Households with hard floors want the daily sweeping and damp wiping done while they are out. They need a flat, round robot that vacuums, mops, and goes back to its dock by itself. It has to pass under sofas and beds, clean along skirting boards, cover rooms in orderly lanes, and stop at stairs. It works indoors at 5 to 40 °C among dust, long hair and spilt water. The owner empties and refills it without tools, and must not be able to touch the running fan while doing so.

It uses an existing dock and an existing mop plate, whose interfaces are fixed.

| Subject | Target or limit |
|---|---|
| Volume | 100,000 a year |
| Factory cost | 55 euros at most |
| Body length and width, without bristles | 380 mm at most |
| Height | 90 mm at most |
| Dry mass | 3 kg at most |
| Water | 450 mL |
| Dust | 0.2 L at least |
| Suction | 4,000 Pa |
| Rated power of the drives together | 55 W |
| Running time at the lowest suction | 2.3 h |
| Speed | 0.25 m/s at least |
| Sweeping reach past its own side | 10 mm at least |
| Door bars and carpet edges | 5 mm |
| Recharge | within 8 h |
| Stairs | stops before any support runs over the edge |
| Fan | out of reach of the 12 mm test finger of IEC 60335 |
| Dock | two upward contacts 80 mm apart, 50 mm behind the nose; 19 V, 0.6 A; 38 kHz infrared beacon |
| Mop plate | clips into two 11 mm holes 110 mm apart; takes water at four points, 40 mm apart, 60 mm ahead of the clips |

---

**What the floor and the furniture ask**

1. *Loads.* The robot weighs about 2.7 kg dry (26.5 N) and 3.15 kg with water. A hard moment for the drive is lifting the caster over a 5 mm edge. With an 11 mm roller radius the push is 1.54 times the load on the caster. If the sprung wheels carry 20 N, up to 6.5 N is left for it, so it needs 10 N.

2. *Finding the way.* A turning range finder on top is the obvious choice. The body is 80 mm high, which leaves 10 mm for it under the limit, and it would take a large share of 55 euros. A gyro on the main board and a Hall counter on each wheel motor give straight lanes instead.

**Fitting dust, water and air into 80 mm**

3. *Order from nose to tail.* Caster, battery, roller, bin, blower, tank. The wheel axle lies under the middle, so the robot turns on the spot. The body is 342 mm long and 343 mm wide.

4. *Separate bin and tank.* One rear drawer would be simpler to handle, but needs 0.65 L plus filters. The rear segment has about 12,200 mm² of inside area and 40 mm of depth: 0.49 L. Ten more millimetres of height give only 0.61 L, so the diameter would have to grow too. The bin therefore stands behind the roller and lifts out under the lid. Less its filters and finger wells it holds about 0.27 L.

5. *Air.* Dirt enters through a 70 x 12.8 mm throat, and a rubber flap keeps it in. Air passes a screen, foam and a pleated filter to a bought 35 W, 4,000 Pa blower on rubber grommets. Bars at the blower's eye leave gaps of about 5.5 mm. A magnet in the bin and a reed switch stop the motors when the bin is out.

6. *Water.* A gravity drip would go on wetting the floor while the robot stands. A small diaphragm pump meters it to four 1 mm holes. A duckbill valve under the tank opens at 10 mbar. A full tank puts some 46 mm of water on it, about 4.5 mbar, so it stays shut when the tank is carried level.

**Keeping the tyres on the floor**

7. *Sprung arms.* With fixed wheels, a rug that lifts the belly would leave the tyres spinning. Each wheel sits on a 53.3 mm arm that swings 22°, a drop of 53.3 x sin 22° = 20 mm. An 18 N spring pulls 29.5 mm above the pivot: 18 x 29.5 / 53.3 = 10 N on each tyre while the arm is up.

8. *Drive.* Three spur stages give 51:1. A 4,100 rpm motor turns the 70 mm wheel at 80 rpm, or 0.29 m/s. The 10 N climb needs 5 N x 0.035 m = 0.18 N m a wheel, above the rated 0.15 and below the 0.6 peak. Acetal and nylon gears alternate, so no two gears of the same plastic mesh. The axle runs in sintered bronze.

9. *Weight of the water.* A 12 mm roller under the tank, 130 mm behind the axle, takes the 4.5 N of water almost directly below its centre.

**Getting dirt out of edges**

10. *Side brushes.* Each sweeps a 78 mm radius about an axis 106 mm from the middle, and so reaches 184 mm. The motor's 6,000 rpm through 40:1 gives 150 rpm. Both sides use the same gearbox, so one set of moulds serves both. The right motor is wired in reverse to sweep inward. At 4 mm above the floor the hubs would scrape on a 5 mm bar, so they stand at 6 mm, and the chassis has a recess 2 mm deep above each.

11. *Roller.* A 10 W motor at 7,200 rpm drives it through 6:1 at 1,200 rpm. The motor's 13 mN m gives about 0.08 N m before losses, against 0.05 rated. The head is fixed to the chassis, which saves a hinge and a flexible throat. Bristles trimmed 1 mm long make up for floor waves.

**Feeling furniture and stairs**

12. *Bumper.* It covers the front half and moves 4 mm. Two light springs hold it out, and two switches tell left from right. Its band is infrared-passing polycarbonate, so five obstacle sensor boards look through it without windows.

13. *Stairs.* Three infrared sensors look down. The front one is 36 mm ahead of the trailing caster's contact, or 0.12 s at full speed, but only 22 mm just after the robot has backed. The side ones are 57 mm ahead of the tyres. Nothing senses a knock or a stair behind the robot, so the controller lets it reverse only over floor that it has just crossed, back along its own track, and stops it 10 mm short of where it set out. The wheel counters measure this to 220 / (6 x 51) = 0.7 mm a pulse. The controller leaves out any distance over which the tyres may have slipped, and forgets that floor when the robot is lifted or switched off. A turn on the spot swings the tank's roller round at 130 mm, yet after a stop at a stair the edge may lie only 147 - 36 = 111 mm ahead of the axle. There the robot backs 60 mm before it turns, which makes it 171 mm; where it hasn't crossed enough floor for that, it stays put until it is lifted. Only from its live dock may it back one body length regardless, so the instructions ask for level floor two body lengths deep before the dock.

**Power and leads**

14. Four 18650 cells hold 14.4 V x 2.6 Ah = 37 Wh, so 2.3 h allows 16 W on average. The charger's 0.5 A stays within the dock's supply. Leads to the rear run between the bin's bay and the wheel housings. Sensors share one plug family; roller, dock, blower, side brushes and pump each have a plug size of their own, so no supply can meet a signal when leads are swapped. Only the key's lead goes to the shell, with a loop to plug it in by.

**Making 100,000 a year**

- Chassis, shell, panels, housings, tank and bin: injection-moulded ABS. The chassis floor and the tank's walls are 2.5 mm, and most deep walls draw at 0.6°. Where mould halves shut on each other, steps lean 4°.
- Bumper rim, band and sensor windows: moulded polycarbonate.
- Gears: moulded acetal and PA6, with hobbed brass pinions pressed on knurled motor shafts.
- Tyres: TPE moulded over the hubs.
- Charging pads: brass stamped from strip, nickel plated. Caster and tank pins: cold headed.
- Gaskets, foam filter and flap: die cut.
- Bought: motors, blower, pump, pack, switches, bushes, pleated filter, bristles.

**Assembly**

1. Fit charging pads, stair sensors, caster and outlet panel to the chassis.
2. Add pump, hoses, duct and blower.
3. Add the cleaning head, side gearboxes and wheel arms. Cap the arms, then hook their springs on from above.
4. Add the main board and the sensor boards.
5. Slide in the tank. Lower the finished top, with its bin and lid, and drive six screws from below.
6. Fit the bumper and its retainer.
7. From below, add battery, roller, guard and side brushes.

**Service**

- No tools: tank, bin, filters, roller, caster.
- One screw: each side brush.
- The battery unplugs under a snap-on panel.

**Check against the brief**

| Target | Verdict |
|---|---|
| Volume | the processes suit 100,000 a year; mould cavities and line time have to be worked out |
| Cost | not costed; served by gyro navigation, the shared side gearbox and the fixed head; the sum against 55 euros must be done before release |
| Length and width | met, 342 x 343 mm |
| Height | met, 80 mm |
| Dry mass | 2.7 kg estimated; to be weighed |
| Water | met, about 0.46 L when filled level, 12,200 x 38 = 464 mL, since the sunken filler traps 2 mm of air; a tank 2 mm shallower would take only 0.44 L |
| Dust | met, about 0.27 L |
| Suction | 4,000 Pa is the blower's rating; at the floor, to be tested |
| Rated power | met: 35 + 10 + 6 + 3 + 0.5 = 54.5 W |
| Running time | to be tested against 16 W |
| Speed | met, 0.29 m/s |
| Side reach | met, about 12.6 mm |
| 5 mm edges | missed by the sums under the weak spots; to be tested once mended |
| Recharge | 2.6 / 0.5 = 5.2 h plus the tail; to be tested |
| Stairs | to be tested, ahead, backward and turning; backward, the limit under 13 keeps every support 10 mm inside floor that has carried it, except on leaving the dock, which relies on the level floor that the instructions ask for |
| Fan | met, gaps of about 5.5 mm |
| Dock | contacts met, 80 mm apart and 50 mm behind the nose; homing to be tested |
| Mop plate | met: 11 mm holes 110 mm apart, outlets at 40 mm and 105 - 45 = 60 mm ahead of the holes |
| 5 to 40 °C, dust, long hair, spilt water | not shown; a whole robot has to be run in each of them before release |
| Orderly lanes | to be tested in a furnished room, for the gyro's drift and the tyres' slip |

Weak spots to be mended:

- On the springs alone, at a grip of 0.5, the tyres pull 10 N at most, just what the climb needs, and driving forward takes some load off them. Their own climb over a 5 mm edge asks for a grip of 18 / 30 = 0.6, so it may need a run-up. The tyres need a softer TPE with a grip well above 0.6, and the arms stronger springs that still don't lift the empty robot; both have to be worked out, and tested with a full tank too, since its roller must climb as well.
- The roller guard stands 5 mm above the floor, so a narrow 5 mm bar may scrape it. It must come up to 6 mm, which may cost some suction at the floor. It then needs a thinner bar under the roller, which it clears by 0.6 mm, an opening under the roller's gear case, which it clears by 0.2 mm, a shorter bearing cap at the roller's other end, which it clears by 0.1 mm, and more depth for the scraper's screws, whose heads would have only 0.4 mm of the scraper bar to hold. All this has to be worked out.
The model that follows has neither of these changes yet. Both hold up its release, because 5 mm edges miss your target without them. So do the limit on reversing and the backing before a turn, which are still to be programmed, and the tests of both on a stair, because a falling robot can hurt someone.

design.py (build123d, millimetres) builds the pieces and their assembly, and ends with product, the parts list, where each made piece names the folder of its shop programs. Its other words: bodies: what moves as one, the first standing still; joins: how the copies of a body hold; joints: a tree, each at 0 in the pose drawn; stops: copies that meet at the end of a range; couples: gears, screws, belts and cables; followers: pushed along until they touch; rolls: how it runs on the floor; springs: their two ends; cables: drawn only; order: each copy with the way it comes from, and how far; show: about six seconds of the product at work; along: threaded on before the wire is fixed; limbs: a latch, tab or flap that bends as part of its piece; yearly: how many are made in a year; spec: the ratings, loads, sizes and flows of such a product; drives: what moves each axis; tools: tool points with their payload. Part 1 of 5:

FILE: design.py
from functools import cache
from itertools import accumulate
from math import acos, asin, atan2, cos, degrees, hypot, pi, radians, sin, sqrt, tan

from build123d import *

# The nose points to -x, the left side is -y, and the wheel axle stands over the origin.

CUT = Mode.SUBTRACT
SIDES = LEFT, RIGHT = -1, 1
O = (0, 0)
DRAFT = 0.6  # on deep walls and ribs
SHUT_OFF = 4  # lean of the edges and steps where a mould's halves shut on each other
WALL = 2.5
WALL_ROOT, RIB_ROOT = 1.2, 0.8  # radii of inside corners: between main walls, and at ribs, posts and thin walls
ROOF_ROUND = 3  # outside the roofs of the chassis' bays
PILOT_22, CLEAR_22, HEAD_22 = 1.7, 2.4, 4.7  # ST2.2 thread-forming screws: pilot, clearance and head room
PILOT_29, CLEAR_29, HEAD_29 = 2.3, 3.2, 6.6  # ST2.9 likewise
PILOT_20, PILOT_22_PC = 1.6, 1.9  # for the 2 mm screws through the microswitches, and for ST2.2 in polycarbonate

# Body
BODY_R, SEAM_R, FRONT_R = 169, 168.5, 156.5
BOTTOM, FLAT_R, CHAMFER_TOP = 10, 144, 19.5
FLOOR, BULGE = BOTTOM + WALL, [(-34, 100), (42, 100), (42, 147), (16, 160), (-16, 160), (-34, 144)]  # the flat runs out past each wheel
SKIRT_Z, SEAM_Z, HEIGHT = 21, 68.5, 80
DECK_UNDER, DECK, APRON_Z = 72.6, 74.6, 64
GAP_IN, GAP_OUT = (-2, FRONT_R), (7, BODY_R)  # the slanted face behind each end of the bumper
SHELL_SCREWS = [(-137, 47), (9, 161), (77, 140)]
SHELL_SEAT, SHELL_FOOT = 24.5, 27
FLANK_ANGLE, FLANK_Z, FLANK_SIZE, FLANK_SEAT = 56, 46, (25, 13), 167.5

# Top
PANEL_R, PANEL_UNDER, PANEL_TOP, SEAM_X = 153.5, 76.7, 79, -51
DISC_X, DISC_D = -77, 80
KEY_X, KEY_SIZE = -86, (40, 18)
KEY_TRAVEL, KEY_BOARD_Z, KEY_BOARD_PITCH, TACT_HEIGHT, KEY_LAMP = 0.3, 66.2, 28, 5, (7, 0)
HINGE_X, HINGE_Y, HINGE_Z, HINGE_W, HINGE_FOOT, LID_OPEN = -64, 109.5, 73.6, 10, 32, 100
PANEL_SCREWS = [(-128, 22), (-92, 92), *[(SEAM_X - 4.5, HINGE_Y + way * HINGE_W) for way in (-1, 1)]]  # a pair beside each hinge takes the open lid
DISC_SCREW, CUP_Z = (DISC_X, 28), 70
HINGE_PIN_D, KEY_PLAY = 3.6, 0.4
MAGNET_AT, MAGNET_SIZE, MAGNET_SEAT = (135, 22), (6, 1.5), DECK - 1  # two pairs hold the lid shut when the robot is turned over

# Bumper
BUMPER_END, BUMPER_TRAVEL = -3.5, 4
BAND_IN, LIP_R, LIP_TOP, STRIP_R, STRIP_TOP, STRIP_ARC = 166.2, 170, 32.5, 172, 28, 85
RETAINER_IN, RETAINER_Z, RETAINER_SCREW_R, RETAINER_ANGLES = 161.5, 17.8, 163.3, (17, 44, 85)
RETAINER_HOLE, RETAINER_HEAD, RETAINER_SLOT = 2.8, 4.9, 1.2  # ISO 273 coarse; behind the nose pair the holes are drawn out along the arc, for the mouldings' shrinkage
TAB_ANGLE, SIDE_TAB_X, SIDE_TAB_Y, TAB_W = 22, -32.5, 159.6, 7
BUMP_SPRING_Y, BUMP_SPRING_Z, BUMP_SPRING_X, BUMP_SPRING_D = 73, 30, (-146, -124), 6
BUMP_SWITCH, BUMP_SWITCH_Z, PUSHER_X = (-114.8, 90), 28, -123.2  # the switch clicks at 3.1 of the travel, and has 0.8 left when the bumper is on its stops
SWITCH_SIZE, SWITCH_HOLES = (6.5, 12.8, 5.8), [(-1.5, -3.25), (-1.5, 3.25)]  # Omron D2F pattern
SWITCH_PIN_PITCH = 5  # common at the lever's pivot, normally open in the middle, normally closed at its tip
LEVER_PIVOT, LEVER_L, LEVER_SWING = (SWITCH_SIZE[0] / 2 + 0.2, -6), 13.5, 17  # it clicks 2.3 into its swing of 3.9

# Drive wheels; on the arm, x runs from the axle to the pivot and z points outboard
WHEEL_R, WHEEL_W, WHEEL_Y, RIM_R, TREAD_BLOCKS, TREAD_BAND = 35, 17, 122, 30.5, 24, 5.5
ARM_Y, ARM_SEAM, ARM_W, ARM_NOSE_R, ARM_TAIL_R, ARM_WALL = 131.5, 8.5, 12.2, 18.7, 15.2, 1.5
WHEEL_STAGES = [(0.8, 40, 12), (0.6, 48, 12), (0.5, 46, 12)]  # module, wheel, pinion: 51 to 1
WHEEL_SHIFT, BACKLASH = 0.3, 0.1
ARM_AXES = [0, *accumulate(m * (a + b) / 2 for m, a, b in WHEEL_STAGES)]
ARM_L, ARM_DROP = ARM_AXES[-1], 22
ARM_EARS, ARM_EAR_SEAT, ARM_PIN_Z = [(12, 16.6), (47.5, 13)], 10.2, (-2.2, 11.8)
SLEEVE_D, TRUNNION_D, BLADE_R, LUG_R, LUG_Z = 27.8, 8, 27, 29.5, 6.5
WELL_X, WELL_Y, WELL_END = (-39, -20, 69.3), (110.7, 132.8, 144.8), 40
HOUSING_SCREWS, HOUSING_TOP, EAR = [(-30, 103), (-28.5, 140.6), (20, 152.6), (77.2, 118)], 72.4, 2.5
ARM_SPRING_X, ARM_SPRING_D, ARM_STOP_X = (-13, ARM_L - 1.4), 7, 3.2
SPRING_LEDGE = WHEEL_R + LUG_R - 0.6
ARM_HOOK_X = (ARM_SPRING_X[0] - 3.3, ARM_SPRING_X[1] + 4)  # inside the spring's hooks, which go round the far sides of peg and lug
SADDLE_X, SADDLE_Z = (-12, 30), 55.8
DROP_SWITCH, DROP_SWITCH_Z = (37.6, 120.4), 57.5  # the lever has 0.8 left when the arm is on its stop
AXLE_D, AXLE_FLAT, AXLE_Z, AXLE_FLAT_END, AXLE_STEP, JOURNAL_D = 6, 2.3, (-14.5, 12.2), -7, 9.8, 3
AXLE_KNURL, AXLE_TAP = (2.5, 9), 6
AXLE_GEAR_Z, AXLE_GEAR_GATE_R = (1.8, 6.2), 4
FIRST_IDLER_FOOT, SECOND_IDLER_TOP, IDLER_GATE_R, IDLER_BOSS_D = 2.3, 10.1, 2.6, 3.6  # each idler's gated face runs against a boss that lies inside the gate's track
INNER_BUSH, OUTER_BUSH, BUSH_PRESS = (9, -5.5, 4), (5, 10, 2), 0.01  # outside diameter, level, length; interference per diameter
WHEEL_PINION, ENCODER_MAGNET, ENCODER_GAP = (2, 5.8), (14, 2.5), 2

# Motors: diameter, length, boss diameter and height, shaft diameter and length, screw pitch and thread
WHEEL_MOTOR = (24.4, 31, 6.4, 1.5, 2, 5.8, 17, 3)  # 370 frame
SIDE_MOTOR = (24.4, 18.5, 6.4, 1.4, 2, 5.2, 17, 2)  # 310 frame
ROLLER_MOTOR = (27.7, 38, 10, 2.5, 2.3, 10.4, 16, 2.5)  # 385 frame
TERMINAL_R, TERMINAL_HOLE, WHEEL_TERMINAL_L = 8, 2.3, 2.5
SHAFT_KNURL, MAGNET_PRESS = (0.08, 2.4), 0.03  # the shafts are sold +0/-0.01, with a straight knurl at the end: its rise on the diameter, and its length

# Side brushes
BRUSH_X, BRUSH_Y, HUB_D, HUB_Z, RING_D, SWEEP_R = -90, 106, 23, 9, 29, 78
BRUSH_ARMS, TUFT_D, TUFT_ROOT = 3, 3.2, (11, 18)
SIDE_STAGES, SIDE_SHIFT = [(0.5, 56, 10), (0.4, 72, 10)], 0.4  # 40 to 1
SIDE_AXES = [0, *accumulate(m * (a + b) / 2 for m, a, b in SIDE_STAGES)]
BRUSH_ANGLES = {side: teeth * 360 / SIDE_STAGES[0][1] for side, teeth in ((LEFT, 25), (RIGHT, 15))}
SIDE_CASE_Z, SIDE_EAR_Z, SIDE_LID_Z, SIDE_PIN_CAP = 17, 23, (25.2, 26.8), 27.4
SIDE_IDLER_TOP, SIDE_IDLER_GATE_R, OUTPUT_GEAR_TOP, OUTPUT_GEAR_GATE_R = 24.7, 2.3, 21.8, 5.9
SIDE_EARS, SIDE_PINION, SQUARE = [(-20, 0), (43.5, -12.5), (43.5, 12.5)], (21.8, 25), 4.4

# Roller; on its gear case, x points up and z outboard
ROLLER_X, ROLLER_R, CORE_R, CORE_HALF, GROOVE_R, VEE = -22, 19, 11, 78, 9.3, 5
TUNNEL_R, TUNNEL_Y, SUCTION_HALF = 20.5, (-81, 84.3), 80
BRISTLE_R = ROLLER_R + 1  # trimmed so long that the floor bends them by 1 over the whole width
ROLLER_STAGES = [(0.8, 24, 18), (0.6, 54, 12)]  # 6 to 1
ROLLER_AXES = [0, *accumulate(m * (a + b) / 2 for m, a, b in ROLLER_STAGES)]
DRIVE_Y, DRIVE_SEAM, DRIVE_W, DRIVE_EARS = -85.2, 11.3, 13, [(-1, 14.4), (28, 17.2)]
ROLLER_PINION, PEG, LUG_DEPTH, DRIVE_PIN_CAP = (6.2, 10.4), 7, 7.4, DRIVE_W + 1
ROLLER_IDLER_TOP, ROLLER_IDLER_GATE_R = 10, 3.7
DRIVE_BOSS_SEAT = 15.3
TUNNEL_SCREWS = [(-48, -62), (-48, 62), (ROLLER_X, 91.5)]
THROAT_HALF, THROAT_Z, THROAT_X = 35, (26, 38.8), 2.55
GUARD_X, GUARD_Y, GUARD_Z, GUARD_WALL = (-51.6, 9.8), (-102, 86), 5, 1.6
SUCTION_X, LATCH_Y, SCRAPER_HALF, SCRAPER_SCREWS = (-40.5, -1), 37, 83, [(4.4, y) for y in (-72, 0, 72)]
GUARD_RIBS = [(10, 1), (24.5, -1), (46, 1), (65, 1)]  # place, and slant
SCRAPER_SEAT, GUARD_TAB_Y, GUARD_TAB_W, BARB, BARB_RAMP = 8.4, 32, 10, 0.8, 55
LATCH_ARM_X, LATCH_FOOT, SNAP_W, SNAP_H = -49.1, GUARD_Z + 1.4, 8, 16

# Caster
CASTER_X, CASTER_WELL_D, CASTER_R, CASTER_TRAIL = -118.5, 41, 11, 7
CASTER_ROOF, STEM_D, STEM_Z, STEM_HEAD, SOCKET_TOP = 29.5, 4, (24, 45.5), (7, 1.5), 43
STEM_GROOVE, STEM_RING = (3.2, SOCKET_TOP + 0.1, SOCKET_TOP + 1.1), 0.7  # its O-ring springs out over the socket, so the caster pulls off by hand
PINS = {"caster": (3, 25.8, (5, 0.8), 2.6), "tank": (2, 14.4, (3.4, 0.6), 2.2)}  # diameter, length, head, and length of the knurl under it

# Underside
RECESS = BOTTOM + 2.2
BATTERY_PANEL_X, BATTERY_PANEL_HALF = (-111, -52), 85
BATTERY_X, BATTERY_SIZE, BATTERY_ROOF, PANEL_HOOK_X, PANEL_LEDGE = -76, (37, 135, 19), 33, (-96, -68), 21
PANEL_BARB, PANEL_BARB_LAND = 1.1, 0.6  # 0.8 of it lies on the ledge
BATTERY_BAY, PANEL_RIB = (BATTERY_SIZE[0] + 4.6, BATTERY_SIZE[1] + 1.2), (1.4, 9)
CHASSIS_GATE, PANEL_GATE_Y = (5.5, 20), 25  # the guard is relieved over the one, the chassis beside the other
HARNESS_HOLE = (10.5, 11.2)  # the coupler passes it end first
COUPLER_AT, COUPLER_SIZE, COUPLER_WIRE_Z, COUPLER_BEND = (-72.5, 75.2), (24.6, 9.9, 8.3), RECESS + 2.8, 7  # the pack unplugs here, under its panel
OUTLET_PANEL_X, OUTLET_PANEL_HALF, OUTLET_TAB_Y, OUTLET_CORNER = (12.4, 111.3), 79.5, 55, 7.5
OUTLET_SCREWS, OUTLET_X, OUTLET_PITCH = [(98.3, -70.5), (101.6, 0), (98.3, 70.5)], 45, 40
NIPPLE, OUTLET_SEAT = (62, -41), 12.6
PAD_X, PAD_Y, PAD_SIZE, PAD_FRAME = -122, 40, (8, 26), (15, 33)
PAD_T, PAD_Z, PAD_FOOT_Z, PAD_SCREW_X, PAD_FOOT = 0.4, 9.4, 18.5, -9, (2.4, 2.8)
CLIFFS, CLIFF_SIZE = [(-147.3, 0, 90), (-57, -136, -23), (-57, 136, 23)], (23, 10)
CLIFF_Z, CLIFF_EAR, CLIFF_PITCH, CLIFF_WALL, CLIFF_DEPTH = 21.5, 1.5, 30.6, 1.2, 7.2
CLIFF_EYE_X, CLIFF_TILT, CLIFF_STAND = 7.2, 17, 1.2

# Air path
BIN_X, BIN_HALF, BIN_Z, BIN_WALL, BIN_DRAFT = (3, 39), 98, (14.7, 74), 1.6, 1
COVER_LUG_Y, COVER_LUG_W, COVER_CATCH_W, COVER_CATCH_Z = 32, 12, 6, 64
FLAP_HALF, FLAP_Z, FLAP_ROOT, FLAP_T, FLAP_SWING = THROAT_HALF + 3, (THROAT_Z[0] - 3, THROAT_Z[1] + 8), THROAT_Z[1] + 1, 0.5, 50
BIN_MAGNET_AT, BIN_MAGNET, REED_AT, REED_SIZE = (12, 89.5), (6, 5), (10, 104.3), (4, 25.5)
FILTER_X, FILTER_HALF, FILTER_Z = (21.6, 23.1, 26.1, 34.1), 40, (16.5, 71.5)  # faces of grid, foam, pleats and seal, at half height
FILTER_LIP, FILTER_RIM, FILTER_SEAL_T = 20.9, 2, 4
DUCT_X, DUCT_HALF, DUCT_Z, DUCT_SCREW = (39.5, 96), 21.5, (20, 38), (64, 25.5)
BLOWER_X, BLOWER_R, BLOWER_Z, BLOWER_INLET_D = 78, 30, 40, 26
GRILLE_BAR, GRILLE_PITCH = 1.4, 6.8
BLOWER_EAR_R, BLOWER_EAR_ANGLES, BLOWER_POST_Z, SPIGOT_D, SPIGOT_TOP = 38, (75, 235, 295), 44, 4.8, 49.4
EXHAUST_X, EXHAUST_Y, EXHAUST_Z, EXHAUST_SIZE, EXHAUST_MOUTH = 57, (31, 79), 48.5, (18, 15), (26, 29)  # the air leaves the body through the gap under the bumper

# Water path
TANK_R, TANK_HALF, TANK_Z, TANK_TOP = 170, 127, 21.5, 66.5
TANK_FRONT, BASE_HALF, BASE_EAR = 112.3, 63.7, (105, 55)
TANK_WING_X, TANK_WING_Y, TANK_CORNER, TANK_WALL, FILLER, FILLER_D = 86, (46, 113), 4.5, 2.5, (126, 72), 16
TANK_SEAM, TANK_GATE = TANK_TOP - TANK_WALL, (122, 12, TANK_Z - 1.2)
GRIP_R, GRIP_HALF, GRIP_SLOPE, TANK_ROLLER, TANK_ROLLER_D = (137, 155), 47, 10, (130.5, 6), 12  # the roller bears on the floor and carries the water
ELBOW, ELBOW_PITCH, NOZZLE_Z, NOZZLE_BORE = (126, -25.5), 17, 16.8, 2
LATCH_X, LATCH_HALF, LATCH_Z, LATCH_TRAVEL = 164, 19, (32, 53), 3
LATCH_NOSE = LATCH_X - 4.1  # makes the hook's lead-in 35 degrees
SOCKET_X, PUMP_X, PUMP_Y, PUMP_Z, PUMP_EAR = 110.3, 66, (-78, -54), 33, (12, -68)

# Boards
BOARD_X, BOARD_Z, BOARD_SIZE, BOARD_T, SMALL_T = -79.5, 44, (65, 132), 1.6, 1
BOARD_HOLES = [(x, y) for x in (-11, 17) for y in (-50, 50)]
LED_D, LED_L, LED_FLANGE, LED_PITCH, LED_AXIS, LED_BEND = 3, 5.3, 3.8, 2.54, 2, 1.27  # T-1 package; laid flat, its axis is 2 off the board and its back 1.27 from the holes
EYE_R, EYE_Z, EYE_ANGLES, EYE_HOLES = 143, 61, (-56, -28, 0, 28, 56), [(-6, -10.5), (-6, 10.5)]
EYE_EMITTER, EYE_SENSOR, HOOD_Z, HOOD_R = (2.5, 12.2), (2.5, 2.6), (54.8, 56.7), (146, 159)
RECEIVER_R, RECEIVER_Z = 150.5, 41
HOMING_X, HOMING_HOLE, HOMING_EYE, HOMING_ARC = -127.5, (0, 11), (9.5, 3.8), 9
PLUG_SIZES = {"ZH": (1.5, 3.5, 6), "PH": (2, 4.5, 8), "XH": (2.5, 5.7, 9.8), "Micro-Fit": (3, 8.5, 14)}  # pitch, depth, and height with the plug in
_, PLUG_T, PLUG_H = PLUG_SIZES["PH"]
# Plugs that fit each other have one kind of pin-out: PH for switches and 3.3 V sensors, and a size of its own for each of roller, dock, blower, side brushes and pump.
SOCKETS = {  # on the main board: family, ways, x, y, and 90 where the row runs along y
    **{name: ("PH", ways, -28, y, 90) for name, ways, y in [
        ("bump left", 2, -52), ("eye 1", 4, -41), ("eye 2", 4, -28), ("eye 3", 4, -6), ("cliff front", 3, 6), ("homing", 4, 16.5), ("eye 4", 4, 28), ("eye 5", 4, 41), ("bump right", 2, 52)]},
    **{f"{name} {side}": (family, ways, x, y, 0) for side, y in (("left", -61.5), ("right", 61.5)) for name, family, ways, x in [
        ("cliff", "PH", 3, -19), ("brush", "ZH", 3, -8.5), ("receiver", "PH", 3, 1), ("drop", "PH", 2, 10.5), ("wheel", "PH", 6, 22)]},
    "dock": ("XH", 3, -28, -17, 90), "pump": ("ZH", 2, 28, -50, 90), "bin": ("PH", 2, 28, 7, 90), "key": ("PH", 4, 28, 17, 90), "roller": ("XH", 2, 28, -38, 90), "blower": ("XH", 4, 28, 50, 90), "battery": ("Micro-Fit", 3, 26, 34, 90)}


# ---------------------------------------------------------------- sketches and features

def polar(r, angle, centre=O):
    return centre[0] + r * cos(radians(angle)), centre[1] + r * sin(radians(angle))


def nose(r, angle):
    """A place at angle from the nose, toward the right side."""
    return polar(r, 180 - angle)


def paired(*spots):
    """Each place and its mirror image, left first."""
    return [(x, side * y) for x, y in spots for side in SIDES]


def rect(x0, x1, y0, y1, r=0):
    with BuildSketch() as sketch:
        with Locations(((x0 + x1) / 2, (y0 + y1) / 2)):
            RectangleRounded(abs(x1 - x0), abs(y1 - y0), r) if r else Rectangle(abs(x1 - x0), abs(y1 - y0))
    return sketch.sketch


def centred(w, h, r=0, at=O):
    return rect(at[0] - w / 2, at[0] + w / 2, at[1] - h / 2, at[1] + h / 2, r)


def discs(d, *spots):
    with BuildSketch() as sketch:
        with Locations(*(spots or [O])):
            Circle(d / 2)
    return sketch.sketch


def outline(*corners, r=0):
    """A closed figure; a corner marked "arc" is a point on the arc between its neighbours."""
    rows = zip([corners[-1], *corners], corners, [*corners[1:], corners[0]])
    edges = [Edge.make_three_point_arc(a, b[:2], c) if "arc" in b else Edge.make_line(b, c) for a, b, c in rows if "arc" not in c]
    with BuildSketch() as sketch:
        make_face(edges)
        if r:
            fillet(sketch.vertices(), r)
    return sketch.sketch


def slot(a, b, d):
    with BuildSketch() as sketch:
        SlotCenterPoint(((a[0] + b[0]) / 2, (a[1] + b[1]) / 2), b, d)
    return sketch.sketch


def sector(r0, r1, a0, a1):
    mid = (a0 + a1) / 2
    return outline(polar(r0, a0), polar(r1, a0), (*polar(r1, mid), "arc"), polar(r1, a1), polar(r0, a1), (*polar(r0, mid), "arc"))


def hull(*circles):
    """The taut line round circles (x, r) that lie along the x axis."""
    leans = [degrees(acos((r0 - r1) / (x1 - x0))) for (x0, r0), (x1, r1) in zip(circles, circles[1:])]
    upper = []
    for (x, r), a, b in zip(circles, [None, *leans], [*leans, None]):
        arc = [(*polar(r, (a + b) / 2, (x, 0)), "arc")] if a and b else []
        upper += [*([polar(r, a, (x, 0))] if a else []), *arc, *([polar(r, b, (x, 0))] if b else [])]
    lower = [(p[0], -p[1], *p[2:]) for p in reversed(upper)]
    return outline(*upper, (sum(circles[-1]), 0, "arc"), *lower, (circles[0][0] - circles[0][1], 0, "arc"))


def grown(shape, amount):
    with BuildSketch() as sketch:
        add(shape)
        offset(amount=amount, kind=Kind.INTERSECTION)
    return sketch.sketch


def blended(sketch, r, *spots):
    """The sketch with the corner nearest to each spot rounded, or all its corners."""
    with BuildSketch() as plan:
        add(sketch)
        fillet([plan.vertices().sort_by_distance(spot)[0] for spot in spots] or plan.vertices(), r)
    return plan.sketch


def both(sketch):
    return sketch + sketch.mirror(Plane.XZ)


def gear(module, teeth, shift=0, phase=0):
    """Involute teeth of 20 degrees. With phase 0 a tooth lies on +x, with 0.5 a gap."""
    pitch = module * teeth / 2
    base, tip, root = pitch * cos(radians(20)), pitch + module * (1 + shift), pitch - module * (1.25 - shift)
    involute = lambda r: degrees(tan(acos(base / r)) - acos(base / r))
    thick = module * (pi / 2 + 2 * shift * tan(radians(20))) - BACKLASH / 2
    half = lambda r: degrees(thick / 2 / pitch) + involute(pitch) - involute(max(r, base))
    start = base if base > root + 0.05 else root
    mid = start + 0.4 * (tip - start)
    corners = []
    for k in range(teeth):
        for way in (-1, 1):
            at = lambda r: polar(r, 360 * (k + phase) / teeth + way * half(r))
            corners += [*([at(root)] if start > root else []), at(start), (*at(mid), "arc"), at(tip)][::-way]
    return outline(*corners)


def prism(sketch, start, end, draft=DRAFT, plane=Plane.XY):
    """The sketch extruded from level start to level end, narrowing by draft on the way."""
    solids = []
    for face in sketch.faces():
        solid = Solid.extrude(face, (0, 0, end - start))
        if draft:
            sides = [side for side in solid.faces() if abs(side.normal_at().Z) < 0.5]
            solid = solid.draft(sides, Plane.XY, draft if end > start else -draft)
        solids.append(plane.offset(start).location * solid)
    return solids[0] if len(solids) == 1 else Part(solids)


def pad(sketch, start, end, draft=DRAFT, plane=Plane.XY):
    add(prism(sketch, start, end, draft, plane).solids())


def pocket(sketch, start, end, draft=DRAFT, plane=Plane.XY):
    add(prism(sketch, start, end, draft, plane).solids(), mode=CUT)


def cupped(sketch, start, end, r, draft=DRAFT):
    """A prism with the edge of its far end rounded: the room or the outside of a cup."""
    solid = prism(sketch, start, end, draft)
    return solid.fillet(r, solid.edges().filter_by_position(Axis.Z, end - 0.01, end + 0.01))


def rooted(walls, floor, r):
    """Walls, ribs or posts that start inside a floor, with their feet rounded into its face at that level. Each brings a patch of the floor along."""
    solids = []
    for wall in walls.solids():
        box = wall.bounding_box()
        start = min(box.min.Z, box.max.Z, key=lambda z: abs(z - floor))
        patch = prism(centred(box.size.X + 2.4 * r, box.size.Y + 2.4 * r, 0, tuple(box.center())), start, floor, 0)
        whole = (wall + patch).solid()
        feet = new_edges(wall, patch, combined=whole).filter_by_position(Axis.Z, floor - 0.01, floor + 0.01)
        solids.append(whole.fillet(r, feet))
    return solids


def holes(d, spots, start, end, plane=Plane.XY):
    pocket(discs(d, *spots), start, end, 0, plane)


def cored(d, spots, mouth, end, plane=Plane.XY):
    """Holes from drafted core pins, d across at the mouth."""
    pocket(discs(d, *spots), mouth, end, DRAFT, plane)


def turned(*profile, arc=360, about=180, roots=()):
    """The profile (r, z) revolved about z, through arc centred on the direction about. roots: its inside corners, which are rounded."""
    figure = blended(outline(*profile), WALL_ROOT, *roots) if roots else outline(*profile)
    section = Rot(Z=about - arc / 2) * Plane.XZ.location * figure
    return revolve(section, Axis.Z, arc, mode=Mode.PRIVATE)


FRONT_VIEW = Plane.YZ  # sketch (y, z), level x
SIDE_VIEW = Plane.XZ  # sketch (x, z), level -y


# ---------------------------------------------------------------- outlines that several pieces share

RETAINER_SCREWS = paired(*(nose(RETAINER_SCREW_R, a) for a in RETAINER_ANGLES))
BLOWER_EARS = [polar(BLOWER_EAR_R, a, (BLOWER_X, 0)) for a in BLOWER_EAR_ANGLES]
PUMP_SCREWS = [(PUMP_X + way * PUMP_EAR[0], PUMP_EAR[1]) for way in (-1, 1)]
ELBOW_SCREWS = [(ELBOW[0], ELBOW[1] + way * ELBOW_PITCH / 2) for way in (-1, 1)]
DRIVE_LUGS = [(ROLLER_X + way * DRIVE_EARS[1][1], ROLLER_R + DRIVE_EARS[1][0]) for way in (-1, 1)]
OUTLETS = [(OUTLET_X, (k - 1.5) * OUTLET_PITCH) for k in range(4)]
KEY_BOARD_SCREWS = [(KEY_X + way * KEY_BOARD_PITCH / 2, 0) for way in (-1, 1)]
CLIFF_HOLES = [(way * CLIFF_PITCH / 2, 0) for way in (-1, 1)]
CLIFF_PLACES = [Pos(x, y) * Rot(Z=angle) for x, y, angle in CLIFFS]
EYE_PLACES = [Rot(Z=180 - angle) * Pos(EYE_R, 0) for angle in EYE_ANGLES]
FLANKS = [Plane((0, 0, FLANK_Z), x_dir=(1, 0, 0), z_dir=(0, side, 0)).location for side in SIDES]


def placed(places, spots):
    return [tuple((place * Pos(*spot)).position)[:2] for place in places for spot in spots]


HOOD_SCREWS = paired(nose(151.5, 11.5), *placed(EYE_PLACES[3:4], [(-6, 5)]))
HOMING_SCREWS = paired((HOMING_X - HOMING_HOLE[0], HOMING_HOLE[1]))


def bumper_room(r=FRONT_R, shift=0):
    """The plan of what the body leaves free for the bumper."""
    slope = (GAP_OUT[0] - GAP_IN[0]) / (GAP_OUT[1] - GAP_IN[1])
    inner, outer = [(GAP_IN[0] + shift + slope * (y - GAP_IN[1]), y) for y in (r, 180)]
    return outline((inner[0], -r), (-r, 0, "arc"), inner, outer, (-180, 180), (-180, -180), (outer[0], -180))


def well_plan(end=WELL_X[2]):
    (x0, x1, _), (y0, y1, y2) = WELL_X, WELL_Y
    return outline((x0, y0), (end, y0), (end, y2), (x1, y2), (x1, y1), (x0, y1), r=2)


def housing_feet(width):
    """Straps from a wheel housing's screws into the wall of the well.."""
    return Sketch() + [slot((x, y), (x + dx, y + dy), width) for (x, y), (dx, dy) in zip(HOUSING_SCREWS, [(0, 6), (0, -6), (0, -6), (-6, 0)])]


def battery_panel_plan(gap=0):
    plan = rect(BATTERY_PANEL_X[0] - gap, BATTERY_PANEL_X[1] + gap, -BATTERY_PANEL_HALF - gap, BATTERY_PANEL_HALF + gap, 3 + gap)
    return plan - discs(CASTER_WELL_D + 3 - 2 * gap, (CASTER_X, 0))


def coupler_nest(grow=0):
    """The room of the battery's coupler and of the wires' bends, and the part of it where the pack's lead rises.."""
    (x, y), (length, width, _) = COUPLER_AT, COUPLER_SIZE
    x0, x1, y0, y1 = x - length / 2, x + length / 2, y - width / 2 - 0.2 - grow, y + width / 2 + 0.2 + grow
    return rect(x0 - COUPLER_BEND - grow, x1 + COUPLER_BEND + grow, y0, y1), rect(x0 - COUPLER_BEND - grow, x0 - 1.5 + grow, BATTERY_SIZE[1] / 2 - 1, y1)


def outlet_panel_plan(gap=0):
    x0, x1, y, corner = OUTLET_PANEL_X[0] - gap, OUTLET_PANEL_X[1] + gap, OUTLET_PANEL_HALF + gap, OUTLET_CORNER + 0.6 * gap
    return outline((x0, -y), (x1 - corner, -y), (x1, corner - y), (x1, y - corner), (x1 - corner, y), (x0, y), r=2)


def manifold_plan(width):
    return slot((OUTLET_X, OUTLETS[0][1] - 1), (OUTLET_X, OUTLETS[-1][1] + 1), width) + slot((OUTLET_X, NIPPLE[1]), NIPPLE, width)


def tank_bay_plan(gap=0):
    half = [(TANK_FRONT - gap, TANK_WING_Y[0] - gap), (TANK_WING_X - gap, TANK_WING_Y[0] - gap), (TANK_WING_X - gap, TANK_WING_Y[1] + gap / 2),
            (108 - gap / 3, TANK_HALF + gap), (185, TANK_HALF + gap)]
    plan = outline(*half, *[(x, -y) for x, y in reversed(half)])
    return blended(blended(plan, TANK_CORNER - gap, *paired(half[0])), TANK_CORNER + gap, *paired(*half[1:3]))


def tank_plan(inset=0):
    return tank_bay_plan(-inset) & discs(2 * (TANK_R - inset))


def bin_plan(inset=0):
    return rect(BIN_X[0] + inset, BIN_X[1] - inset, -BIN_HALF + inset, BIN_HALF - inset, 5 - inset)


def cover_lugs(out0, out1, width):
    """A strip on both long walls of the bin at each of the cover's lugs, between two distances from the rim.."""
    return both(Sketch() + [rect(x + way * out0, x + way * out1, COVER_LUG_Y - width / 2, COVER_LUG_Y + width / 2) for x, way in zip(BIN_X, (-1, 1))])


def catch_wedges():
    """The bin's four catches widen upward within these.."""
    return prism(cover_lugs(-0.6, 1, COVER_CATCH_W), COVER_CATCH_Z - 1, BIN_Z[1], -SHUT_OFF)


def loop_windows():
    """The windows of the cover's four loops, which widen upward as the catches do.."""
    return prism(cover_lugs(0.1, 1.6, COVER_CATCH_W + 0.8), COVER_CATCH_Z + 0.1, BIN_Z[1] + 2, -SHUT_OFF)


def snap_wedges(spots, size, foot, top=None):
    """Snap arms and tabs narrow from their feet to their tips within these.."""
    return prism(Sketch() + [centred(*size, 0, spot) for spot in spots], foot, top or foot + SNAP_H, SHUT_OFF)


def throat_plan():
    return rect(-THROAT_HALF, THROAT_HALF, *THROAT_Z, 2)


def key_plan(gap=0):
    reach = (KEY_SIZE[0] - KEY_SIZE[1]) / 2
    return slot((KEY_X - reach, 0), (KEY_X + reach, 0), KEY_SIZE[1] + 2 * gap)


def flank_plug(gap, inner, outer):
    """The outline of a flank window, drawn sideways through the ring between two radii."""
    x, reach = polar(BODY_R, FLANK_ANGLE)[0], (FLANK_SIZE[0] * sin(radians(FLANK_ANGLE)) - FLANK_SIZE[1]) / 2
    plan = slot((x - reach, 0), (x + reach, 0), FLANK_SIZE[1] + 2 * gap)
    return prism(plan, 0, 2 * BODY_R, 0) & prism(discs(2 * outer) - discs(2 * inner), -20, 20, 0, SIDE_VIEW)


def flank_opening(reach):
    """The rebate and the hole for a flank window."""
    return flank_plug(0.1, FLANK_SEAT, reach).fuse(flank_plug(-1.4, FLANK_SEAT - 2, FLANK_SEAT + 1))


# ---------------------------------------------------------------- chassis and shell

def wheel_bulge(lift=0):
    """The swelling of the underside round each wheel well, raised by lift."""
    flat = outline(*BULGE, r=10)
    return prism(both(grown(flat, -0.4 * lift) if lift else flat), BOTTOM + lift, CHAMFER_TOP + lift + 0.5, -45).solids()


def underside(lift=0):
    """What lies under the chassis, a flat with a wide chamfer, raised by lift."""
    under = turned((0, -20), (2 * BODY_R, -20), (2 * BODY_R, CHAMFER_TOP + lift), (BODY_R, CHAMFER_TOP + lift), (FLAT_R, BOTTOM + lift), (0, BOTTOM + lift))
    return under.cut(*wheel_bulge(lift))


def tabs_plan():
    """The four tabs that the bumper hangs on.."""
    return both(Rot(Z=-TAB_ANGLE) * rect(-162.3, -155, -TAB_W / 2 + 0.5, TAB_W / 2 - 0.5) + rect(SIDE_TAB_X - TAB_W / 2, SIDE_TAB_X + TAB_W / 2, 151.8, SIDE_TAB_Y))


def tab_grooves():
    """Two grooves under each tab leave three ribs that the retainer slides on."""
    front = [Rot(Z=-TAB_ANGLE) * rect(-163, -FRONT_R - 0.3, way * 0.6, way * 1.8) for way in (-1, 1)]
    side = [rect(SIDE_TAB_X + way * 0.7, SIDE_TAB_X + way * 2.1, 154, SIDE_TAB_Y + 1) for way in (-1, 1)]
    return both(Sketch() + front + side)

def make_chassis():
    foot = BOTTOM + 1
    shell_screws = paired(*SHELL_SCREWS)
    brushes = paired((BRUSH_X, BRUSH_Y))
    caster = (CASTER_X, 0)
    backs, back = grown(battery_panel_plan(), 2.6) + outlet_panel_plan(2.6), RECESS + 2.3
    on_floor = lambda plan, top, r=RIB_ROOT: rooted(prism(plan, foot, top), FLOOR, r)
    on_step = lambda walls, plan, level, r=RIB_ROOT: [piece for wall in rooted(walls, level, r) for piece in (wall & prism(plan, foot, HEIGHT, 0)).solids()]
    with BuildPart() as chassis:
        # dish
        pad(discs(2 * BODY_R), BOTTOM - 3, SKIRT_Z, 0)
        dish = turned((0, FLOOR), (FLAT_R - 0.5, FLOOR), (BODY_R - 3, SKIRT_Z), (BODY_R - 3, HEIGHT), (0, HEIGHT)).fuse(*wheel_bulge(WALL))
        dish &= prism(discs(2 * BODY_R - 6.2), 0, HEIGHT, 0)
        add(dish, mode=CUT)
        pocket(bumper_room() - (discs(2 * FRONT_R + 6) & outline((-170, -22), (-150, -38), (-150, 38), (-170, 22))), 0, 30, 0)
        pocket(bumper_room(), RETAINER_Z - 0.3, 30, 0)
        pocket(discs(19, *RETAINER_SCREWS[:4]), 0, 30, 0)
        # front walls, the tabs that the bumper hangs on, and the cheeks behind its ends
        walls = [sector(FRONT_R - 2.6, FRONT_R - 0.1, 180 + a0, 180 + a1) for a0, a1 in [(-13, 13), (20.5, 24), (58, 80)]]
        pad(walls[0] + both(walls[1] + walls[2]), foot, 46)
        pocket(sector(FRONT_R - 4, FRONT_R + 1, 180 - HOMING_ARC, 180 + HOMING_ARC), 47, RECEIVER_Z)  # the homing receivers look out here
        pad(both(sector(FRONT_R - 2.2, FRONT_R - 0.5, 239, 243)), 46, HOOD_Z[0])  # rests under the ends of the eye hood
        pad(tabs_plan(), SKIRT_Z + 0.2, SKIRT_Z + 2.4, 0)
        pocket(tab_grooves(), SKIRT_Z, SKIRT_Z + 0.7, 0)
        pad(both(outline((-1.9, 156.5), (0.5, 156), (7.8, 166.1), (5.2, 166.3))), foot, SHELL_FOOT)
        add(on_floor(discs(10.6, *shell_screws[:4]), SHELL_FOOT))
        pad(discs(10.6, *shell_screws[4:]) + both(slot(SHELL_SCREWS[2], (WELL_X[2], SHELL_SCREWS[2][1]), 10.4)), foot, SHELL_FOOT)
        # backs of the recesses for the two bottom panels, and the battery bay
        pad(backs + discs(2 * TUFT_ROOT[1] + 8, *brushes), foot, back, 0)  # the discs back the recesses over the brush hubs
        bay = cupped(centred(BATTERY_BAY[0] + 5, BATTERY_BAY[1] + 5, 4, (BATTERY_X, 0)), foot, BATTERY_ROOF + 2.3, ROOF_ROUND)
        add(on_step(bay, backs, back, WALL_ROOT))
        pad(both(Sketch() + [rect(x - 6, x + 6, BATTERY_PANEL_HALF + 0.1, BATTERY_PANEL_HALF + 2.5) for x in PANEL_HOOK_X]), foot, PANEL_LEDGE)
        coupler_top = RECESS + COUPLER_SIZE[2]
        for plan, top in zip(coupler_nest(1.95), (coupler_top + 2.2, BATTERY_ROOF + 1)):
            pad(plan, foot, top)
        add(on_step(bay, coupler_nest(1.6)[0], coupler_top + 2.2))
        # caster well and the socket of its stem
        add(rooted(cupped(discs(CASTER_WELL_D + 5, caster), foot, CASTER_ROOF + WALL, ROOF_ROUND), FLOOR, WALL_ROOT))
        add(rooted(prism(discs(9, caster), CASTER_ROOF, SOCKET_TOP), CASTER_ROOF + WALL, WALL_ROOT))
        # walls of the wheel wells
        wall = prism(blended(grown(well_plan(), 2.6), 2, (WELL_X[1] - 2.6, WELL_Y[1] + 2.6)), foot, WHEEL_R)
        ground = prism(rect(WELL_X[0] - 5, WELL_X[2] + 5, WELL_Y[0] - 5, WELL_Y[2] + 5), foot, SKIRT_Z, 0) - dish
        well = (wall + ground).solid()
        well = well.fillet(RIB_ROOT, new_edges(wall, ground, combined=well).filter_by_position(Axis.Z, FLOOR - 0.01, SKIRT_Z))
        add([well, well.mirror(Plane.XZ)])
        pad(both(housing_feet(1.8)), foot, WHEEL_R)
        # curb round the roller, and the ledges of the guard's latches
        webs = [centred(5, 5, 0, (x + 2.5, y)) for x, y in TUNNEL_SCREWS[:2]]
        add(on_floor(rect(ROLLER_X - TUNNEL_R - 2.3, ROLLER_X + TUNNEL_R + 2.3, GUARD_Y[0] + 0.6, TUNNEL_Y[1] + 2.3, 1), ROLLER_R))
        pad(Sketch() + webs, foot, ROLLER_R)
        pad(both(rect(GUARD_X[0], -49.3, LATCH_Y - 6, LATCH_Y + 6)), foot, ROLLER_R)
        # ribs from the nose to the battery bay, and across the floor under the pump
        front_ribs = blended(rect(-144, -96, 57, 59) + rect(-107, -105, 18, 58), 1.5, (-107, 57), (-105, 57))
        for ribs, top in ((front_ribs, BATTERY_ROOF + 1), (rect(69.6, 71.4, 46, 109.5), TANK_Z)):
            add(on_floor(both(ribs), top) + on_step(prism(both(ribs), foot, top), backs, back))
        # posts: places, top, and the screw's pilot
        side_ears = [(BRUSH_X + x, y0 + y) for _, y0 in brushes for x, y in SIDE_EARS]
        switches = paired(*[(BUMP_SWITCH[0] - x, BUMP_SWITCH[1] + y) for x, y in SWITCH_HOLES])
        posts = [(paired(*HOUSING_SCREWS), WHEEL_R, PILOT_29), (TUNNEL_SCREWS, ROLLER_R, PILOT_29),
                 (side_ears, SIDE_EAR_Z, PILOT_22), (switches, BUMP_SWITCH_Z, PILOT_20), (placed(CLIFF_PLACES, CLIFF_HOLES), CLIFF_Z, PILOT_22),
                 (paired(DUCT_SCREW), DUCT_Z[0], PILOT_22), (PUMP_SCREWS, PUMP_Z - 8, PILOT_22), (paired(polar(RECEIVER_R, FLANK_ANGLE)), RECEIVER_Z, PILOT_22),
                 (paired((PAD_X + PAD_SCREW_X, PAD_Y)), PAD_FOOT_Z, PILOT_22), (HOOD_SCREWS, HOOD_Z[0], PILOT_22)]
        level = lambda spot: back if backs.is_inside(spot) else FLOOR
        add([post for spots, top, pilot in posts for spot in spots for post in rooted(prism(discs(pilot + 3.4 + top / 40, spot), foot, top), level(spot), RIB_ROOT)])
        pad(slot(*switches[::2], 5.6) + slot(*switches[1::2], 5.6), foot, BUMP_SWITCH_Z)
        # the blower's grommets sit on finned posts, round spigots that take the screws' pull
        fins = [centred(*size, 0, ear) for ear in BLOWER_EARS for size in ((9.6, 2), (2, 9.6))]
        pad(discs(6.4, *BLOWER_EARS) + fins, foot, BLOWER_POST_Z)
        pad(discs(SPIGOT_D, *BLOWER_EARS), BLOWER_POST_Z, SPIGOT_TOP)
        cored(PILOT_22, BLOWER_EARS, SPIGOT_TOP, SPIGOT_TOP - 11)
        board_posts = [(BOARD_X + x, y) for x, y in BOARD_HOLES]
        add(rooted(prism(discs(6, *board_posts), BATTERY_ROOF + 1, BOARD_Z), BATTERY_ROOF + 2.3, RIB_ROOT))
        add(rooted(prism(discs(5.6, *HOMING_SCREWS), CASTER_ROOF + 1, RECEIVER_Z), CASTER_ROOF + WALL, RIB_ROOT))
        add(on_floor(discs(REED_SIZE[0] + 2.8, REED_AT) + rect(REED_AT[0] - 1.5, REED_AT[0] + 1.5, REED_AT[1], WELL_Y[0] - 1), FLOOR + 10))  # socket of the bin's sensor
        pad(discs(10.6, *OUTLET_SCREWS), foot, OUTLET_SEAT + 4)
        pad(discs(6.4, *OUTLET_SCREWS), foot, TANK_Z - 0.2)
        add(on_floor(Sketch() + CLIFF_PLACES * centred(CLIFF_SIZE[0] + 4, CLIFF_SIZE[1] + 4.6, 3), CLIFF_Z))
        # cradles of the bumper springs, rails under the tank, and the wall that holds the water socket
        pad(both(rect(BUMP_SPRING_X[1] - 9, BUMP_SPRING_X[1] + 2, BUMP_SPRING_Y - 5.9, BUMP_SPRING_Y + 5.9)), foot, BUMP_SPRING_Z + 4)
        pocket(both(rect(BUMP_SPRING_X[1] - 11, BUMP_SPRING_X[1] + 0.05, BUMP_SPRING_Y - 3.9, BUMP_SPRING_Y + 3.9, RIB_ROOT)), BUMP_SPRING_Z + 5, FLOOR + 1.5)
        pad(both(rect(BUMP_SPRING_X[1] - 8.8, BUMP_SPRING_X[1] + 1, BUMP_SPRING_Y - 0.8, BUMP_SPRING_Y + 0.8)), foot, BUMP_SPRING_Z - BUMP_SPRING_D / 2 - 0.1)
        add(on_floor(both(rect(TANK_WING_X, 142, 83, 85) + rect(TANK_WING_X, 126, 105, 107)), TANK_Z - 0.2))
        pad(rect(SOCKET_X - 1, SOCKET_X + 1, ELBOW[1] - 9, ELBOW[1] + 9), foot, SKIRT_Z - 0.2)
        add(underside(), mode=CUT)
        # recesses and openings
        pocket(battery_panel_plan(0.3) + centred(1.8, 7, 0, (BATTERY_PANEL_X[1], PANEL_GATE_Y)) + outlet_panel_plan(0.3), 0, RECESS, 0)
        add(cupped(centred(*BATTERY_BAY, 2, (BATTERY_X, 0)), BOTTOM, BATTERY_ROOF, WALL_ROOT), mode=CUT)
        for plan, top in zip(coupler_nest(), (COUPLER_WIRE_Z + 2.5, BATTERY_ROOF - 1)):
            pocket(plan, BOTTOM, top)
        add(cupped(centred(COUPLER_SIZE[0] + 0.5, COUPLER_SIZE[1] + 0.4, 0, COUPLER_AT), BOTTOM, coupler_top, WALL_ROOT), mode=CUT)
        pocket(centred(*HARNESS_HOLE, 0, (COUPLER_AT[0] + COUPLER_SIZE[0] / 2 + COUPLER_BEND - HARNESS_HOLE[0] / 2, COUPLER_AT[1])), BOTTOM, coupler_top + 3)
        pocket(both(Sketch() + [rect(x - 4.5, x + 4.5, BATTERY_PANEL_HALF - 2.6, BATTERY_PANEL_HALF + 0.1) for x in PANEL_HOOK_X]), BOTTOM, RECESS + 3, 0)
        add(cupped(discs(CASTER_WELL_D, caster), BOTTOM, CASTER_ROOF, WALL_ROOT), mode=CUT)
        cored(STEM_D + 0.25, [caster], CASTER_ROOF - 0.2, (CASTER_ROOF + SOCKET_TOP) / 2)
        cored(STEM_D + 0.25, [caster], SOCKET_TOP + 0.2, (CASTER_ROOF + SOCKET_TOP) / 2)
        pocket(discs(HEAD_29 + 0.2, *shell_screws), BOTTOM, SHELL_SEAT)
        holes(CLEAR_29, shell_screws, SHELL_SEAT - 1, SHELL_FOOT)
        holes(RING_D + 0.5, brushes, 0, SIDE_CASE_Z)
        pocket(discs(2 * TUFT_ROOT[1] + 3, *brushes), BOTTOM - 1, HUB_Z + 3)  # the hubs' arms turn in here
        pocket(discs(33.6, *brushes) - discs(6, *side_ears), SIDE_CASE_Z - 0.3, SIDE_CASE_Z + 2, 0)
        room = (prism(well_plan(), WHEEL_R, BOTTOM) & dish).solid()
        room = room.fillet(RIB_ROOT, [edge for face in room.faces() if abs(face.normal_at().Z) < 0.1 for edge in face.edges().filter_by_position(Axis.Z, 0, SKIRT_Z)])
        add([room, room.mirror(Plane.XZ)], mode=CUT)
        pocket(both(grown(well_plan(WELL_END + 0.5), -0.5)), 0, FLOOR + 1, 0)
        arm_down = Pos(ARM_L, WHEEL_R) * Rot(Z=ARM_DROP) * Pos(-ARM_L, 0) * hull((0, ARM_NOSE_R), (ARM_L, ARM_TAIL_R))
        for side in SIDES:
            # the ramp that stops the arm, and the saddles that it swings in
            pocket(arm_down & rect(WELL_END - 1, 50, 0, 20), side * (ARM_Y - 0.7), side * (WELL_Y[2] - 0.6), 0, SIDE_VIEW)
            holes(SLEEVE_D + 0.25, [(ARM_L, WHEEL_R)], side * (WELL_Y[0] - 4), side * (WELL_Y[0] + 1), SIDE_VIEW)
            holes(TRUNNION_D + 0.25, [(ARM_L, WHEEL_R)], side * (WELL_Y[2] - 1), side * (WELL_Y[2] + 4), SIDE_VIEW)
        pocket(rect(ROLLER_X - TUNNEL_R, ROLLER_X + TUNNEL_R, GUARD_Y[0] + 2.6, TUNNEL_Y[1], 1), ROLLER_R, 0)
        pocket(both(rect(-49.3, -45.5, LATCH_Y - 5, LATCH_Y + 5)), 0, FLOOR + 1, 0)
        pocket(Sketch() + [rect(GUARD_X[0] + 1.5, SUCTION_X[0], y, y + way * 2.2) for y, way in zip(GUARD_Y, SIDES)], 0, BOTTOM + 0.9, 0)  # slots beside the guard's front corners
        # a bar for each of the guard's tabs to hook over, and room for its bosses to swing out
        tab_room = lambda x0, x1: both(rect(GUARD_X[1] + x0, GUARD_X[1] + x1, GUARD_TAB_Y - GUARD_TAB_W / 2 - 0.4, GUARD_TAB_Y + GUARD_TAB_W / 2 + 0.4))
        pocket(tab_room(-4.6, 4.2), RECESS + 3, FLOOR, 0)
        pocket(tab_room(-4.6, 0.2) + tab_room(2.3, 4.2), 0, RECESS + 3, 0)
        pocket(Sketch() + [slot((x - 2.2, y), (x, y), 5.4) for x, y in SCRAPER_SCREWS], 0, ROLLER_R, 0)
        pocket(manifold_plan(7.6), BOTTOM, RECESS + 3, 0)
        pocket(both(rect(OUTLET_PANEL_X[0] - 4, OUTLET_PANEL_X[0] + 7, OUTLET_TAB_Y - 6.5, OUTLET_TAB_Y + 6.5)), RECESS + 3, FLOOR, 0)
        pocket(both(rect(OUTLET_PANEL_X[0] - 0.3, OUTLET_PANEL_X[0] + 7, OUTLET_TAB_Y - 6.5, OUTLET_TAB_Y + 6.5)), BOTTOM, RECESS + 3, 0)
        pocket(discs(8.6, *OUTLET_SCREWS), BOTTOM, OUTLET_SEAT + 1.8, 0)
        pocket(rect(TANK_FRONT - 0.8, 180, -BASE_HALF - 0.4, BASE_HALF + 0.4), 0, 30, 0)
        pocket(rect(SOCKET_X - 13, SOCKET_X - 1, ELBOW[1] - 4.8, ELBOW[1] + 4.8), BOTTOM, RECESS + 3, 0)
        pocket(slot((ELBOW[1], NOZZLE_Z), (ELBOW[1], 30), 7), SOCKET_X - 2, SOCKET_X + 2, 0, FRONT_VIEW)
        pocket(Sketch() + CLIFF_PLACES * centred(CLIFF_SIZE[0] + 0.5, CLIFF_SIZE[1] + 0.5, 2), CLIFF_Z, BOTTOM - 1)
        pocket(both(centred(*PAD_FRAME, 2.5, (PAD_X, PAD_Y))), 0, BOTTOM + 0.6, 0)
        pocket(both(centred(PAD_SIZE[0] + 0.4, PAD_SIZE[1] + 0.4, 0, (PAD_X, PAD_Y))), 0, RECESS + 3, 0)
        skin = lambda spot: BOTTOM + max(0, hypot(*spot) + 1 - FLAT_R) * (CHAMFER_TOP - BOTTOM) / (BODY_R - FLAT_R)
        add([prism(discs(pilot, spot), top, max(top - 10, skin(spot) + (1.3 if top < 20 else 2.6))) for spots, top, pilot in posts for spot in spots], mode=CUT)
        cored(PILOT_22, board_posts, BOARD_Z, BATTERY_ROOF + 2.3)
        cored(PILOT_22, HOMING_SCREWS, RECEIVER_Z, CASTER_ROOF + WALL)
        cored(REED_SIZE[0] + 0.3, [REED_AT], FLOOR + 10, FLOOR)
        cored(PILOT_29, OUTLET_SCREWS, OUTLET_SEAT + 1, TANK_Z)
    return chassis.part


def shell_form(inset=0):
    """The outside of the upper shell, drawn in by inset."""
    form = turned((0, SKIRT_Z - inset), (BODY_R - inset, SKIRT_Z - inset), (SEAM_R - inset, SEAM_Z - inset), (166.3 - inset, SEAM_Z - inset),
                  (166.3 - inset, 70 - inset), (161.7 - inset, DECK - inset), (0, DECK - inset))
    return form - prism(bumper_room(FRONT_R - inset, inset), DECK + 1, SKIRT_Z - 1)


def skirt_notches(grow=0):
    """Where the skirt is cut away from below: behind the bumper, over the chassis' cheeks, and for the tank."""
    front = outline((-200, -200), (-29, -200), (-25, -150), (-25, 150), (-29, 200), (-200, 200))
    notches = [(front, APRON_Z), (both(rect(-30, 9, 150, 166.5)), SHELL_FOOT + 0.1), (tank_bay_plan(0.75), TANK_TOP + 0.5)]
    return [solid for plan, top in notches for solid in prism(grown(plan, grow) if grow else plan, SKIRT_Z - 1, top + 4 * grow).solids()]


def bay_notches(grow=0):
    """Where the wall of the bin's bay is cut away for the two mouths.."""
    notches = [(rect(-5, 9 + grow, -BIN_HALF - 5, BIN_HALF + 5), 44), (rect(30, 45, -DUCT_HALF - 2 - grow, DUCT_HALF + 2 + grow), DUCT_Z[1] + 2)]
    return [prism(plan, top + 4 * grow, DUCT_Z[0] - 1, -SHUT_OFF) for plan, top in notches]


def make_shell():
    wells = paired(*SHELL_SCREWS)
    cups = paired(*PANEL_SCREWS, DISC_SCREW)
    with BuildPart() as shell:
        add(shell_form())
        room = turned((0, 0), (166.6, 0), (165.8, 66.1), (164.2, 66.3), (164.1, 68.6), (162.3, 71.1, "arc"), (159.5, DECK_UNDER), (0, DECK_UNDER))
        room -= prism(bumper_room(FRONT_R - 2.4, 2.8), DECK, -1)
        add(room.fillet(WALL_ROOT, room.edges().sort_by_distance((-FRONT_R, 0, DECK_UNDER))[:1]), mode=CUT)
        # tank bay, with ribs over the tank and the catch of its latch
        bay = prism(tank_bay_plan(3.3), DECK_UNDER + 1, SKIRT_Z) - prism(tank_bay_plan(0.75), SKIRT_Z - 1, DECK + 1)
        add([wall & shell_form(1) for wall in rooted(bay, DECK_UNDER, WALL_ROOT)])
        add(skirt_notches(), mode=CUT)
        ribs = both(rect(TANK_FRONT - 1.5, 156, 33, 34.6) + rect(TANK_WING_X - 1.5, 124, 98, 99.6))
        add(rooted(prism(ribs, DECK_UNDER + 0.4, TANK_TOP + 0.4), DECK_UNDER, RIB_ROOT))
        pocket(rect(LATCH_X - 5, LATCH_X + 0.2, -6.5, 6.5), TANK_TOP + 0.4, TANK_TOP + 3.3, 0)  # the hook stands in here, behind the wall
        # bin bay
        add(rooted(prism(bin_plan(-2.5), DECK_UNDER + 0.4, DUCT_Z[0], BIN_DRAFT), DECK_UNDER, WALL_ROOT))
        add(rooted(prism(cover_lugs(1, 4.2, COVER_LUG_W + 5), DECK_UNDER + 0.4, COVER_CATCH_Z - 5.5), DECK_UNDER, RIB_ROOT))
        pocket(bin_plan(-0.45), DECK + 0.4, DUCT_Z[0] - 1, BIN_DRAFT)
        pocket(cover_lugs(-1, 2.2, COVER_LUG_W + 1.4), DECK + 0.4, COVER_CATCH_Z - 3.5)
        add(bay_notches(), mode=CUT)
        # screw wells, cups for the top panels, posts for the key board
        x, y = SHELL_SCREWS[1]
        corners = both(centred(13.6, 13.6, 4.2, (x - 2.5, y + 2.5)))
        for plan, draft in ((discs(8.6, *wells[:2]) + corners, DRAFT), (discs(7.8, *wells[4:]), 0.8)):  # the rear pair is slimmer, to leave steel between it and the skirt
            add([well & shell_form(0.5) for well in rooted(prism(plan, DECK_UNDER + 0.4, SHELL_FOOT, draft), DECK_UNDER, RIB_ROOT)])
        x, y = SHELL_SCREWS[2]
        tie = both(Rot(Z=degrees(atan2(y, x))) * rect(hypot(x, y), BODY_R, -1.2, 1.2))  # ties the rear wells to the wall
        add([rib & shell_form(0.5) for rib in prism(tie, DECK_UNDER + 0.4, SHELL_FOOT + 2).solids()])
        pocket(discs(5, *wells), DECK + 0.4, SHELL_FOOT + 9)
        cored(PILOT_29, wells, SHELL_FOOT, SHELL_FOOT + 10)
        pad(discs(8.8, *cups), DECK_UNDER + 0.4, CUP_Z - 2)
        pocket(discs(5.5, *cups), DECK + 0.4, CUP_Z)
        holes(CLEAR_22, cups, CUP_Z - 2, CUP_Z + 1)
        add(rooted(prism(discs(5.2, *KEY_BOARD_SCREWS), DECK_UNDER + 0.4, KEY_BOARD_Z), DECK_UNDER, RIB_ROOT))
        cored(PILOT_22, KEY_BOARD_SCREWS, KEY_BOARD_Z, DECK_UNDER + 0.5)
        pocket(discs(4.3, (KEY_X, 0)) + discs(4, (KEY_X + KEY_LAMP[0], 0)), DECK_UNDER - 1, DECK, 0)  # for the key's stem and its lamp
        # seats and windows of the lid's hinges
        pad(both(rect(HINGE_X - 3.6, HINGE_X + 5.4, HINGE_Y - HINGE_W, HINGE_Y + HINGE_W)), DECK_UNDER + 0.4, HINGE_Z - 3.3, 0)
        pocket(both(rect(HINGE_X - 4.4, HINGE_X + HINGE_FOOT + 0.6, HINGE_Y - HINGE_W / 2 - 0.3, HINGE_Y + HINGE_W / 2 + 0.3)), DECK + 0.2, HINGE_Z - 4)
        for side in SIDES:
            pocket(slot((HINGE_X, HINGE_Z), (HINGE_X, HEIGHT), HINGE_PIN_D + 0.2), side * (HINGE_Y - HINGE_W / 2 - 3.4), side * (HINGE_Y + HINGE_W / 2 + 3.4), 0, SIDE_VIEW)
        # seats of the magnets under the lid
        holes(MAGNET_SIZE[0] + 0.15, paired(MAGNET_AT), MAGNET_SEAT, HEIGHT)
        # flank windows
        add([flank * flank_opening(BODY_R + 1) for flank in FLANKS], mode=CUT)
    return shell.part


RIM_SECTION = [(152, DECK + 0.2), (152, 76.4), (157.6, 76.4), (159.9, 77.3, "arc"), (160.9, 79.4), (161.75, HEIGHT, "arc"), (162.6, 79.4),
               (164.4, 75, "arc"), (168.4, 72), (SEAM_R, SEAM_Z)]  # trough, ridge and hollow flank of the top edge


def make_rear_rim():
    """Welded on along the step under it."""
    with BuildPart() as rim:
        hollow = [(166.45, 70.15), (161.8, DECK + 0.2)]
        add(turned(*RIM_SECTION, (166.45, SEAM_Z), *hollow, arc=180, about=0, roots=hollow))
        pocket(bumper_room(150, 0.3), HEIGHT + 1, SEAM_Z - 1)
        pocket(rect(-10, 1.5, -170, 170), HEIGHT + 1, SEAM_Z - 1)
    return rim.part


def make_flank_window():
    """The body's axis is its y; z points to the side."""
    with BuildPart() as window:
        add(flank_plug(0, FLANK_SEAT, (BODY_R + SEAM_R) / 2))
        add(flank_plug(-1.5, FLANK_SEAT - 1.2, FLANK_SEAT + 0.5) - flank_plug(-2.8, FLANK_SEAT - 2, FLANK_SEAT + 1))  # spigot
    return window.part


# ---------------------------------------------------------------- top panels, key and lid

def make_front_panel():
    bosses = paired(*PANEL_SCREWS)
    with BuildPart() as panel:
        pad(discs(2 * PANEL_R), PANEL_UNDER, PANEL_TOP, 0)
        fillet(panel.edges().sort_by(Axis.Z)[-1], 0.6)
        pocket(rect(SEAM_X - 0.2, 160, -160, 160) + discs(DISC_D + 0.4, (DISC_X, 0)), DECK, HEIGHT, 0)
        # rib that stands on the deck, screw bosses, and keepers over the hinge pins
        pad(sector(144, 145.4, 113, 247) + both(rect(-122, SEAM_X - 3, 59, 60.4)), PANEL_UNDER, DECK, 0)
        pad(discs(4.9, *bosses), PANEL_UNDER, CUP_Z)
        cored(PILOT_22, bosses, CUP_Z, PANEL_UNDER + 0.3)
        for y in (HINGE_Y - HINGE_W / 2 - 2, HINGE_Y + HINGE_W / 2 + 2):
            pad(both(centred(6, 1.4, 0, (HINGE_X, y))), PANEL_UNDER, HINGE_Z + HINGE_PIN_D / 2 + 0.1, 0)
    return panel.part
